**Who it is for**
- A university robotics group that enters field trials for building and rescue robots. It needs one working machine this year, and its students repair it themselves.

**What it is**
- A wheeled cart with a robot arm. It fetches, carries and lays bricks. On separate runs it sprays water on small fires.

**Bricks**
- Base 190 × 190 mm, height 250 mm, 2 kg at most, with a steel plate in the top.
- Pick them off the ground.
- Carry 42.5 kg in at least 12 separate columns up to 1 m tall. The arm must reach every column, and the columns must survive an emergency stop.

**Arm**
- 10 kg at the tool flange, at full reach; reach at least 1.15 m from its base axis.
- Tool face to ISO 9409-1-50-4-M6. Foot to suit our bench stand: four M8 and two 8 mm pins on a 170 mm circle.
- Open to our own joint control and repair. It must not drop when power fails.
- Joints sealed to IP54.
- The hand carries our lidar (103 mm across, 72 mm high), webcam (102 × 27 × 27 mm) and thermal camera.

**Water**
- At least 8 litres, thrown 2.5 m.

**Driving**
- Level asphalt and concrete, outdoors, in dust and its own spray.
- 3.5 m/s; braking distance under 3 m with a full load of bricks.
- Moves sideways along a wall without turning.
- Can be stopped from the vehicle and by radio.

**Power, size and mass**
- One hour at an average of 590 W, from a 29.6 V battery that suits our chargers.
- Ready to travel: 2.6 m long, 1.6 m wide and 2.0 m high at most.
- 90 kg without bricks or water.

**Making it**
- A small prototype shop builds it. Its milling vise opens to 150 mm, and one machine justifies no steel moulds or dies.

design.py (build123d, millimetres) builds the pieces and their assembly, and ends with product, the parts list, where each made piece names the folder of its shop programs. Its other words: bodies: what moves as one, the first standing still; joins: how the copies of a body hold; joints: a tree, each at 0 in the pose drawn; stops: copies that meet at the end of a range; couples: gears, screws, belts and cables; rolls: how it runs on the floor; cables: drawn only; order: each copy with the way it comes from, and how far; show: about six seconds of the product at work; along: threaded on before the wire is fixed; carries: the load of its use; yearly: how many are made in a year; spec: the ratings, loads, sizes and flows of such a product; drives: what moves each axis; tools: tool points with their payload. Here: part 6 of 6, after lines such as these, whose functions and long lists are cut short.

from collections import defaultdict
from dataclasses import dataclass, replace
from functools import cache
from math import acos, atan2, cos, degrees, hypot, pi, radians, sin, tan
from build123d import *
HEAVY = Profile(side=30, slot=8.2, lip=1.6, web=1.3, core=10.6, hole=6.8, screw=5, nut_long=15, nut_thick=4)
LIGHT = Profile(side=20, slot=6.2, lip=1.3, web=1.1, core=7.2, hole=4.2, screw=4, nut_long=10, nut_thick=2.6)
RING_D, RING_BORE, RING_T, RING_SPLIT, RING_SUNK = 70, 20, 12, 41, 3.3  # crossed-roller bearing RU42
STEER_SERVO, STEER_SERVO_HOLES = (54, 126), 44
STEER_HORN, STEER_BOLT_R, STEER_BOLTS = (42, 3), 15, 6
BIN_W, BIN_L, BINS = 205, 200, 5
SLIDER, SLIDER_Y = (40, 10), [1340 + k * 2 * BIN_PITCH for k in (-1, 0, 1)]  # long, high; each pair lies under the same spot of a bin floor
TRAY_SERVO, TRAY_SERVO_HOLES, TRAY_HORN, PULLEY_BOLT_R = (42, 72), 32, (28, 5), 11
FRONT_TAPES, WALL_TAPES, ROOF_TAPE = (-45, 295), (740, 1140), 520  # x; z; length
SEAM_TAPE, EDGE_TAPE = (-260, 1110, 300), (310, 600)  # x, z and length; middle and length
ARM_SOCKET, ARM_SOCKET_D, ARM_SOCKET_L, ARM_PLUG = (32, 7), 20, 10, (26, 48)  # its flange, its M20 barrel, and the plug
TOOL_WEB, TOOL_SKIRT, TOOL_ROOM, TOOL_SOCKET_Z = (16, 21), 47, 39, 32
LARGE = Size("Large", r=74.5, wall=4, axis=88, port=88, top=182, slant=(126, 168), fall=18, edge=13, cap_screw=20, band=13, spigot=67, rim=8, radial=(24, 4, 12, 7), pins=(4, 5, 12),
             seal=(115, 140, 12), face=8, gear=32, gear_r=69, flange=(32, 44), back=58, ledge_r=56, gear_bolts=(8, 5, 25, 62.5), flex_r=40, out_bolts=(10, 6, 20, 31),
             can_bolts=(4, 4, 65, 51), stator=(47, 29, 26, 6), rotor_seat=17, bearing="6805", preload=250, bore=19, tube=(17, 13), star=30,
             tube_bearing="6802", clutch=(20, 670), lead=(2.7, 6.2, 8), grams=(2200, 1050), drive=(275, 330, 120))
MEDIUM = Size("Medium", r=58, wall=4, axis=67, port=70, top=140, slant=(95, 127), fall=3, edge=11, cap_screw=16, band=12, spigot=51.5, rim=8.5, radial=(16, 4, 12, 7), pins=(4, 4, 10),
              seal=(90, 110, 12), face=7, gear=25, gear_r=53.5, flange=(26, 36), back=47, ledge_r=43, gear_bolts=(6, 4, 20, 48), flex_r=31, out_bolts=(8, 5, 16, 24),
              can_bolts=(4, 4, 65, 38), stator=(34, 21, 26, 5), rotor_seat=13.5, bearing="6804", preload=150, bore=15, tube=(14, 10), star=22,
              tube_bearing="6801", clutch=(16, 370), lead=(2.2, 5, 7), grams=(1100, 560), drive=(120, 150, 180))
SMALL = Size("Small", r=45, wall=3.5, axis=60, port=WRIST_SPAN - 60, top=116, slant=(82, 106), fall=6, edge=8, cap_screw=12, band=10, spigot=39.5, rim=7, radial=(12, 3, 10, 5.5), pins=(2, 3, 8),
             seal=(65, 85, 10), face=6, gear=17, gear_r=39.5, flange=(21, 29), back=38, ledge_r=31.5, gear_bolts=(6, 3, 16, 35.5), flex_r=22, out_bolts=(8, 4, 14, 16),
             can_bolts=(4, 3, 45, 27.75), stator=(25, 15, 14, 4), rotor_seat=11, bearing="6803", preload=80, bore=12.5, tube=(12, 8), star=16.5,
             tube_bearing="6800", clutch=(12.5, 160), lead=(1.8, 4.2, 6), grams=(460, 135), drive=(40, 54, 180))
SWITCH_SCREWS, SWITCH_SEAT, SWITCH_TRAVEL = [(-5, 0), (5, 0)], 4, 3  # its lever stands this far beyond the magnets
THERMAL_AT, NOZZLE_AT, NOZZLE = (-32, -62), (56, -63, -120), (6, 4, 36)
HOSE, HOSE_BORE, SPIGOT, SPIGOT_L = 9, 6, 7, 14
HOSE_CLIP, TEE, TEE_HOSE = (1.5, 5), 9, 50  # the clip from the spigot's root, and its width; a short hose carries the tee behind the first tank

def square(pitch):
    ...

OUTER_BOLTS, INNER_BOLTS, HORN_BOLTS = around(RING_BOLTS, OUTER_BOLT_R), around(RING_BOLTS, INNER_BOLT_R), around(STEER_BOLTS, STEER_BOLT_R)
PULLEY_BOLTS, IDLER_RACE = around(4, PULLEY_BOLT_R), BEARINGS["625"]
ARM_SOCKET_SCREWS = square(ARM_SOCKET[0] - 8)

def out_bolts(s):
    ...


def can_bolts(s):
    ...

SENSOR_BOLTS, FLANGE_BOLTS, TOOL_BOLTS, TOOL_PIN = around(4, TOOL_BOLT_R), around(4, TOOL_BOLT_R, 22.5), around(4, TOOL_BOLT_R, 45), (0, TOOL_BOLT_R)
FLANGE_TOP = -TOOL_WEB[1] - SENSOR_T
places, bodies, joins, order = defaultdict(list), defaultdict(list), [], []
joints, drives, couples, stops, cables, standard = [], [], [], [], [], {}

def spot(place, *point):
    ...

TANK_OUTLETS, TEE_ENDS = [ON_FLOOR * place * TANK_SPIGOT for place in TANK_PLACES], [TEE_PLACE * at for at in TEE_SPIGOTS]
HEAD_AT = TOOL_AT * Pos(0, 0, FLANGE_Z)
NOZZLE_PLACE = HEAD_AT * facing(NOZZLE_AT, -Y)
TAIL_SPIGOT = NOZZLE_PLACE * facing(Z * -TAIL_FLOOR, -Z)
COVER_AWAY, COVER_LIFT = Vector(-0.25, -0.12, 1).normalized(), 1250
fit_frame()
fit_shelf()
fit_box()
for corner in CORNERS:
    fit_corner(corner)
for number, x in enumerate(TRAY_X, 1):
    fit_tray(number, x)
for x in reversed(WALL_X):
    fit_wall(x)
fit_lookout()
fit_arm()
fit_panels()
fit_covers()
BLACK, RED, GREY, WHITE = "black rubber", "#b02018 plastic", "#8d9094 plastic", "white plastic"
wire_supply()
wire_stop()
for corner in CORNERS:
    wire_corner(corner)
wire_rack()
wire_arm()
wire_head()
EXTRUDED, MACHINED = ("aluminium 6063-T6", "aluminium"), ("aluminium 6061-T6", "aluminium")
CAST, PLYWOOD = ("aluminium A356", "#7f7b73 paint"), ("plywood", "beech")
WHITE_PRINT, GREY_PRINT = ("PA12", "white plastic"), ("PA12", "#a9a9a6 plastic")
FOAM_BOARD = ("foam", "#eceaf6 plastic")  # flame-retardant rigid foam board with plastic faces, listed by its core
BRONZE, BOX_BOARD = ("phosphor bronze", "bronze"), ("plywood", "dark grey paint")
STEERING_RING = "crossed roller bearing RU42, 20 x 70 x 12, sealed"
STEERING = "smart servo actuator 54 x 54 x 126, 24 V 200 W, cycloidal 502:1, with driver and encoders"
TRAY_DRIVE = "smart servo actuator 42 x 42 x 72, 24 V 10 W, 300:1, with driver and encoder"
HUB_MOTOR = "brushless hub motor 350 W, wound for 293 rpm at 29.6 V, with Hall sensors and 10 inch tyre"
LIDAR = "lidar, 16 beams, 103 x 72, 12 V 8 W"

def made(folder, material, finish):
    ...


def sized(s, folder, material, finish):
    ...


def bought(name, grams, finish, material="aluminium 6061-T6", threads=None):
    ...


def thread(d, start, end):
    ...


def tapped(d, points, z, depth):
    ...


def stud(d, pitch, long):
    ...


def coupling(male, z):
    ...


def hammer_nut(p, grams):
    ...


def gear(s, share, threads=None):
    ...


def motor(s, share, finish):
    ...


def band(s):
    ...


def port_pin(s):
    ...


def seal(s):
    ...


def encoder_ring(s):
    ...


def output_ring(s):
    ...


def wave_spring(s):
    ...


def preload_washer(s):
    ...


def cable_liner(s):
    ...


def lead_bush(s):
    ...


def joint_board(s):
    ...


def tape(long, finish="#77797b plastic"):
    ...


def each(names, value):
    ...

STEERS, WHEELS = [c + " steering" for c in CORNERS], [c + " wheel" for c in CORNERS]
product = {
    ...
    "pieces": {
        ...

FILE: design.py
        "Hose tee": bought("barbed tee for 6 mm hose", 2, "white plastic", "PA6"),
        "Hose clip": bought("ear clip for 9 mm hose", 0.7, "steel", "stainless steel 304"),
        "Hose end": bought("end of a soft polyurethane hose 6 x 9, 4 bar", 0.6, WHITE, "TPU"),  # the length on a spigot; the rest of each hose is among the cables
        "Short hose": bought(f"soft polyurethane hose 6 x 9, 4 bar, {TEE_HOSE} long", 2, WHITE, "TPU"),
        "Magnet and pump board": made("driver_board", "FR4", "green plastic"),
        "Board spacer": bought("nylon spacer 6 x 3.2 x 8", 0.2, "white plastic", "PA6"),
        "Nut M3": {"bought": "ISO4032 M3"},
        "Stop button": bought("emergency stop button in its box, two channels 3 A", 140, "#c0281e plastic", "PC"),
        "Corner plate": made("corner_plate", *MACHINED),
        "Steering servo": bought(STEERING, 770, "black paint", threads=tapped(4, square(STEER_SERVO_HOLES), 0, 10)),
        "Steering horn": bought(STEERING, 85, "aluminium", threads=tapped(4, HORN_BOLTS, -STEER_HORN[1], 10)),
        "Steering hub": made("steering_hub", *MACHINED),
        "Steering bearing outer": bought(STEERING_RING, 205, "blackened steel", "bearing steel 100Cr6"),
        "Steering bearing inner": bought(STEERING_RING, 85, "blackened steel", "bearing steel 100Cr6", tapped(3, INNER_BOLTS, 0, RING_T)),
        "Leg flange": made("leg_flange", *MACHINED),
        "Leg": made("leg", *WHITE_PRINT),
        "Axle block": made("axle_block", *MACHINED),
        "Axle clamp": made("axle_clamp", *MACHINED),
        "Hub stator": bought(HUB_MOTOR, 1200, "copper", "steel C45"),
        "Hub shell": bought(HUB_MOTOR, 620, "aluminium", "aluminium A380"),
        "Hub magnets": bought(HUB_MOTOR, 400, "steel", "mild steel S235"),
        "Hub cover": bought(HUB_MOTOR, 150, "aluminium", "aluminium A380"),
        "Hub bearing": bought(HUB_MOTOR, 40, "steel", "bearing steel 100Cr6"),
        "Tyre": bought(HUB_MOTOR, 520, "black rubber", "rubber NR"),
        "Lead clip": bought("rubber-lined P-clip 7, for M5", 4, "zinc steel", "galvanised steel DX51D"),
        "Bundle clip": bought("rubber-lined P-clip 26, for M5", 11, "zinc steel", "galvanised steel DX51D"),
        "Slide rail": made("slide_rail", *EXTRUDED),
        "Bracket": made("bracket", *EXTRUDED),
        "Slider": bought("slide block for slot 6, 40 long, M4", 13, "black plastic", "acetal (POM)", tapped(4, [(0, 0)], 0.5, SLIDER[1] - 0.5)),
        "Buffer": bought("nylon stop buffer 10 x 6 with steel M4 stud", 2, "black plastic", "PA6", stud(4, 0.7, 5)),
        "Servo plate": made("servo_plate", *MACHINED),
        "Tray servo": bought(TRAY_DRIVE, 230, "black paint", threads=tapped(3, square(TRAY_SERVO_HOLES), 0, 10)),
        "Tray horn": bought(TRAY_DRIVE, 30, "aluminium", threads=tapped(3, PULLEY_BOLTS, -TRAY_HORN[1], 10)),
        "Pulley": made("pulley", *MACHINED),
        "Idler plate": made("idler_plate", *MACHINED),
        "Idler spacer": bought("spacer sleeve 8 x 5.3 x 6", 1.5, "steel", "stainless steel 304"),
        "Idler": made("idler", *MACHINED),
        "Top flange": made("top_flange", *MACHINED),
        "Bearing 625 inner": {"bought": "BEARING 625"},
        "Bearing 625 outer": {"bought": "BEARING 625"},
        "Belt": bought("toothed belt HTD 2040-5M-9", 70, "black rubber", "rubber CR"),
        "Belt clamp": made("belt_clamp", *GREY_PRINT),
        "Tray tail": made("tray_tail", *EXTRUDED),
        "Tray post": made("tray_post", *EXTRUDED),
        "Tray base": made("tray_base", *PLYWOOD),
        "Cheek": made("cheek", *PLYWOOD),
        "Riser": made("riser", *PLYWOOD),
        "Last riser": made("last_riser", *PLYWOOD),
        "Bin floor": made("bin_floor", *PLYWOOD),
        "Rest shoe": made("rest_shoe", *GREY_PRINT),
        "Back rest": made("back_rest", *PLYWOOD),
        "Upright": made("upright", *EXTRUDED),
        "Side upright": made("side_upright", *EXTRUDED),
        "Upright bracket": made("upright_bracket", *EXTRUDED),
        "Rear post": made("rear_post", *EXTRUDED),
        "Top rail": made("top_rail", *EXTRUDED),
        "Side top rail": made("side_top_rail", *EXTRUDED),
        "Corner strap": made("corner_strap", *MACHINED),
        "Wall sheet": made("wall_sheet", *FOAM_BOARD),
        "Side wall": made("side_wall", *FOAM_BOARD),
        "Outer post": made("outer_post", *EXTRUDED),
        "Post sleeve": bought("spacer sleeve 12 x 5.3 x 3.5", 1, "aluminium"),
        "Cover ledge": made("cover_ledge", *GREY_PRINT),
        "Operator camera": bought("webcam USB 5 V 2 W, M5 mount", 63, "black plastic", "ABS", [thread(5, (0, 0, 0), (0, -8, 0))]),
        "Arm plate": made("arm_plate", *MACHINED),
        "Dowel 8x16": {"bought": "ISO2338 8x16"},
        "Dowel 3x10": {"bought": "ISO2338 3x10"},
        "Dowel 3x6": {"bought": "ISO2338 3x6"},
        "Foot": made("foot", *MACHINED),
        "Foot cover": made("foot_cover", "aluminium 5052-H32", "aluminium"),
        "Arm socket": bought("flanged socket M20, keyed, IP67, 2 x 30 A and 2 for signals", 18, "black plastic", "PA6",
                             tapped(3, ARM_SOCKET_SCREWS, -ARM_SOCKET[1], ARM_SOCKET[1]) + [coupling(True, -ARM_SOCKET[1])]),
        "Arm plug": bought("cable plug M20, keyed, IP67, 2 x 30 A and 2 for signals", 26, "black plastic", "PA6", [coupling(False, 0)]),
        "Arm cable clip": bought("rubber-lined P-clip 10, for M5", 5, "zinc steel", "galvanised steel DX51D"),
        "Large housing": made("large_housing", *CAST),
        "Medium housing": made("medium_housing", *CAST),
        "Small housing": made("small_housing", *CAST),
        "Long-neck housing": made("long_neck_housing", *CAST),
        "Elbow knuckle": made("elbow_knuckle", *CAST),
        "Large cap": sized(LARGE, "cap", "PA12", "#93c2de paint"),
        "Medium cap": sized(MEDIUM, "cap", "PA12", "#93c2de paint"),
        "Small cap": sized(SMALL, "cap", "PA12", "#93c2de paint"),
        "Large cap gasket": sized(LARGE, "cap_gasket", "foam", "black rubber"),
        "Medium cap gasket": sized(MEDIUM, "cap_gasket", "foam", "black rubber"),
        "Small cap gasket": sized(SMALL, "cap_gasket", "foam", "black rubber"),
        "Large band": band(LARGE),
        "Medium band": band(MEDIUM),
        "Small band": band(SMALL),
        "Large port pin": port_pin(LARGE),
        "Medium port pin": port_pin(MEDIUM),
        "Small port pin": port_pin(SMALL),
        "Large seal": seal(LARGE),
        "Medium seal": seal(MEDIUM),
        "Small seal": seal(SMALL),
        "Large output flange": sized(LARGE, "output_flange", *MACHINED),
        "Medium output flange": sized(MEDIUM, "output_flange", *MACHINED),
        "Small output flange": sized(SMALL, "output_flange", *MACHINED),
        "Large cable tube": sized(LARGE, "cable_tube", *MACHINED),
        "Medium cable tube": sized(MEDIUM, "cable_tube", *MACHINED),
        "Small cable tube": sized(SMALL, "cable_tube", *MACHINED),
        "Large cable liner": cable_liner(LARGE),
        "Medium cable liner": cable_liner(MEDIUM),
        "Small cable liner": cable_liner(SMALL),
        "Large gear case": gear(LARGE, 0.66, tapped(LARGE.can_bolts[1], can_bolts(LARGE), LARGE.back - 10, 10)),
        "Medium gear case": gear(MEDIUM, 0.66, tapped(MEDIUM.can_bolts[1], can_bolts(MEDIUM), MEDIUM.back - 10, 10)),
        "Small gear case": gear(SMALL, 0.66, tapped(SMALL.can_bolts[1], can_bolts(SMALL), SMALL.back - 10, 10)),
        "Large flexspline": gear(LARGE, 0.24, tapped(LARGE.out_bolts[1], out_bolts(LARGE), LARGE.face, LARGE.ring_top - LARGE.face - 1)),
        "Medium flexspline": gear(MEDIUM, 0.24, tapped(MEDIUM.out_bolts[1], out_bolts(MEDIUM), MEDIUM.face, MEDIUM.ring_top - MEDIUM.face - 1)),
        "Small flexspline": gear(SMALL, 0.24, tapped(SMALL.out_bolts[1], out_bolts(SMALL), SMALL.face, SMALL.ring_top - SMALL.face - 1)),
        "Large wave generator": gear(LARGE, 0.1),
        "Medium wave generator": gear(MEDIUM, 0.1),
        "Small wave generator": gear(SMALL, 0.1),
        "Large motor can": sized(LARGE, "motor_can", *MACHINED),
        "Medium motor can": sized(MEDIUM, "motor_can", *MACHINED),
        "Small motor can": sized(SMALL, "motor_can", *MACHINED),
        "Large stator": motor(LARGE, 0.75, "copper"),
        "Medium stator": motor(MEDIUM, 0.75, "copper"),
        "Small stator": motor(SMALL, 0.75, "copper"),
        "Large rotor": motor(LARGE, 0.25, "steel"),
        "Medium rotor": motor(MEDIUM, 0.25, "steel"),
        "Small rotor": motor(SMALL, 0.25, "steel"),
        "Large rotor shaft": sized(LARGE, "rotor_shaft", "alloy steel 42CrMo4", "steel"),
        "Medium rotor shaft": sized(MEDIUM, "rotor_shaft", "alloy steel 42CrMo4", "steel"),
        "Small rotor shaft": sized(SMALL, "rotor_shaft", "alloy steel 42CrMo4", "steel"),
        "Large bearing plate": sized(LARGE, "bearing_plate", *MACHINED),
        "Medium bearing plate": sized(MEDIUM, "bearing_plate", *MACHINED),
        "Small bearing plate": sized(SMALL, "bearing_plate", *MACHINED),
        "Large lead bush": lead_bush(LARGE),
        "Medium lead bush": lead_bush(MEDIUM),
        "Small lead bush": lead_bush(SMALL),
        "Large star wheel": sized(LARGE, "star_wheel", "alloy steel 42CrMo4", "steel"),
        "Medium star wheel": sized(MEDIUM, "star_wheel", "alloy steel 42CrMo4", "steel"),
        "Small star wheel": sized(SMALL, "star_wheel", "alloy steel 42CrMo4", "steel"),
        "Large friction ring": sized(LARGE, "friction_ring", *BRONZE),
        "Medium friction ring": sized(MEDIUM, "friction_ring", *BRONZE),
        "Small friction ring": sized(SMALL, "friction_ring", *BRONZE),
        "Large friction washer": sized(LARGE, "friction_washer", *BRONZE),
        "Medium friction washer": sized(MEDIUM, "friction_washer", *BRONZE),
        "Small friction washer": sized(SMALL, "friction_washer", *BRONZE),
        "Large wave spring": wave_spring(LARGE),
        "Medium wave spring": wave_spring(MEDIUM),
        "Small wave spring": wave_spring(SMALL),
        "Large preload washer": preload_washer(LARGE),
        "Medium preload washer": preload_washer(MEDIUM),
        "Small preload washer": preload_washer(SMALL),
        "Large brake hub": sized(LARGE, "brake_hub", "alloy steel 42CrMo4", "steel"),
        "Medium brake hub": sized(MEDIUM, "brake_hub", "alloy steel 42CrMo4", "steel"),
        "Small brake hub": sized(SMALL, "brake_hub", "alloy steel 42CrMo4", "steel"),
        "Large rotor encoder ring": encoder_ring(LARGE),
        "Medium rotor encoder ring": encoder_ring(MEDIUM),
        "Small rotor encoder ring": encoder_ring(SMALL),
        "Large output encoder ring": output_ring(LARGE),
        "Medium output encoder ring": output_ring(MEDIUM),
        "Small output encoder ring": output_ring(SMALL),
        "Large joint board": joint_board(LARGE),
        "Medium joint board": joint_board(MEDIUM),
        "Small joint board": joint_board(SMALL),
        "Joint plug": bought("keyed plug with crimp contacts, 2 x 30 A and 2 for signals", 2, "black plastic", "PA6"),
        "Brake solenoid": bought("brake solenoid with hardened, sprung 4 mm pin, 48 V 1.5 W", 14, "steel", "mild steel S235"),
        "Bearing 6805 inner": {"bought": "BEARING 6805"},
        "Bearing 6805 outer": {"bought": "BEARING 6805"},
        "Bearing 6804 inner": {"bought": "BEARING 6804"},
        "Bearing 6804 outer": {"bought": "BEARING 6804"},
        "Bearing 6803 inner": {"bought": "BEARING 6803"},
        "Bearing 6803 outer": {"bought": "BEARING 6803"},
        "Bearing 6802 inner": {"bought": "BEARING 6802"},
        "Bearing 6802 outer": {"bought": "BEARING 6802"},
        "Bearing 6801 inner": {"bought": "BEARING 6801"},
        "Bearing 6801 outer": {"bought": "BEARING 6801"},
        "Bearing 6800 inner": {"bought": "BEARING 6800"},
        "Bearing 6800 outer": {"bought": "BEARING 6800"},
        "Shoulder tube end": made("shoulder_tube_end", *MACHINED),
        "Elbow tube end": made("elbow_tube_end", *MACHINED),
        "Forearm tube end": made("forearm_tube_end", *MACHINED),
        "Wrist tube end": made("wrist_tube_end", *MACHINED),
        "Upper arm tube": made("upper_arm_tube", *MACHINED),
        "Forearm tube": made("forearm_tube", *MACHINED),
        "Cable strap": bought("hook and loop strap 20 x 400", 6, "black fabric", "fabric"),
        "Tool housing": made("tool_housing", *MACHINED),
        "Force sensor": bought("six-axis force and torque sensor 9 to 48 V 2 W, 200 N, 30 N m", 170, "aluminium", threads=tapped(4, SENSOR_BOLTS, -TOOL_WEB[1] - 9, 9) + tapped(4, FLANGE_BOLTS, FLANGE_TOP, 9)),
        "Tool flange": made("tool_flange", *MACHINED),
        "Tool socket": bought("M8 panel socket, eight pins", 5, "steel", "brass C360", stud(8, 1.25, 6)),
        "Dowel 6x12": {"bought": "ISO2338 6x12"},
        "Sensor cage": made("sensor_cage", *GREY_PRINT),
        "Insert M4": {"bought": "INSERT M4x6"},
        "Webcam": bought("webcam USB 5 V 2 W, M4 mount", 63, "black plastic", "ABS", [thread(4, (0, 0, 0), (0, -8, 0))]),
        "Lidar": bought(LIDAR, 790, "aluminium", threads=[{"male": False, "d": 6.35, "pitch": 1.27, "from": [0, 0, 0], "to": [0, 0, 8]}]),
        "Lidar window": bought(LIDAR, 40, "#0c2228 plastic", "PC"),
        "Tripod screw": bought("tripod screw 1/4-20 x 13", 5, "steel", "stainless steel 304", stud(6.35, 1.27, 13)),
        "Magnet plate": made("magnet_plate", *WHITE_PRINT),
        "Magnet": bought("permanent holding magnet 25 x 20 with release coil, 40 N, 12 V 3 W", 52, "zinc steel", "mild steel S235", tapped(4, [(0, 0)], -8, 8)),
        "Contact switch": bought("lever microswitch 5 V 0.1 A", 3, "black plastic", "PA6", tapped(2.5, SWITCH_SCREWS, -7, 7)),
        "Thermal camera": bought("thermal camera board 160 x 120, USB 5 V 1 W", 8, "#1b2a3a plastic", "FR4"),
        "Nozzle": bought("carbon fibre tube 6 x 4, 36 long", 1, "black plastic", "phenolic laminate"),
        "Hose tail": bought("hose tail for 6 mm hose, with a socket for 6 mm tube", 4, "brass", "brass C360"),
        "USB plug": bought("moulded plug of a micro USB lead", 2, "white plastic", "PVC"),
        "Front panel": made("front_panel", "aluminium 5052-H32", "#d6dad7 paint"),
        "Far panel": made("far_panel", "aluminium 5052-H32", "#d6dad7 paint"),
        "Side brace": made("side_brace", *EXTRUDED),
        "Front sheet": made("front_sheet", "ABS", "white plastic"),
        "Side sheet": bought("self-adhesive white film, 500 x 280", 30, "white plastic", "PVC"),
        "Deck cover": made("deck_cover", *FOAM_BOARD),
        "Side cover": made("side_cover", *FOAM_BOARD),
        "Tape": tape(150),
        "Side tape": tape(170),
        "Hem tape": tape(150),
        "Seam tape": tape(SEAM_TAPE[2], "#b9bcba plastic"),
        "Wall tape": tape(150),
        "Roof tape": tape(ROOF_TAPE, "#b9bcba plastic"),
        "Long tape": tape(335, "#b9bcba plastic"),
        "Corner tape": tape(250, "#b9bcba plastic"),
        "Edge tape": tape(EDGE_TAPE[1]),
        "Front tape": tape(170),
        "Film": bought("flame-retardant milky bubble film, 2.1 m off the roll", 160, "#dcdadf plastic", "LDPE"),
        "Washer M4": {"bought": "ISO7089 M4"},
        "Washer M5": {"bought": "ISO7089 M5"},
        "Washer M6": {"bought": "ISO7089 M6"},
        "Washer M8": {"bought": "ISO7089 M8"},
        "Hammer nut M5": hammer_nut(HEAVY, 3),
        "Hammer nut M4": hammer_nut(LIGHT, 1),
        **standard,
    },
    "bodies": dict(bodies),
    "joins": joins,
    "joints": joints,
    "stops": stops,
    "couples": couples,
    "drives": drives,
    # With empty trays and tanks, 7 kg in the gripper at full reach to the side lifts the far front wheel: there the controller allows 5 kg. A brick weighs 2 kg at most.
    "tools": [{"on": "Tool flange-1", "at": HEAD_AT.position, "payload_kg": 10}],
    "rolls": {"along": [0, -1, 0], "wheels": [[wheel, f"Tyre-{k}"] for k, wheel in enumerate(WHEELS, 1)]},
    "cables": cables,
    "order": order,
    "show": [
        {"move": {"roll": 600, "shoulder": 55, "elbow": -30, "wrist 1": 25}, "seconds": 1.4},
        {"move": {**each(STEERS, 90), "base": -25, "wrist 1": 50, "wrist 2": 25, "wrist 3": -30}, "seconds": 1.1},
        {"move": {"hood": COVER_LIFT, "base": 0, "wrist 1": 25, "wrist 2": 0, "wrist 3": 0}, "seconds": 1.1},
        {"move": {"shoulder": 130, "elbow": -70, "wrist 1": 60}, "seconds": 1.1},
        {"move": {"shoulder": 65, "elbow": -30, "wrist 1": 35}, "seconds": 0.9},
        {"move": {"tray 1": 250, "tray 2": 700, "tray 3": 450, "base": -118, "wrist 3": 118}, "seconds": 1.6},
        {"move": {**each(STEERS, 0), "shoulder": 71, "wrist 1": 41}, "seconds": 0.9},
    ],
    "carries": [{"on": [f"Bin floor-{k}" for k in range(1, 3 * BINS + 1)], "newtons": 417}],
    "spec": {"grams": 90000, "volts": 29.6, "watts": 590, "run_hours": 1, "mates": [["Tool flange-1", "PCD 50"], ["Foot-1", "PCD 170"]],
             "flows": [{"of": "water", "bar": 1.5, "in": spot(start, 0, 0, SPIGOT_L - 2), "out": end, "bore": 3.5}
                       for start, end in (*[(at, spot(TEE_ENDS[2], 0, 0, SPIGOT_L - 2)) for at in TEE_ENDS[:2]], (TAIL_SPIGOT, spot(NOZZLE_PLACE, 0, 0, NOZZLE[2] - 2)))]},
}
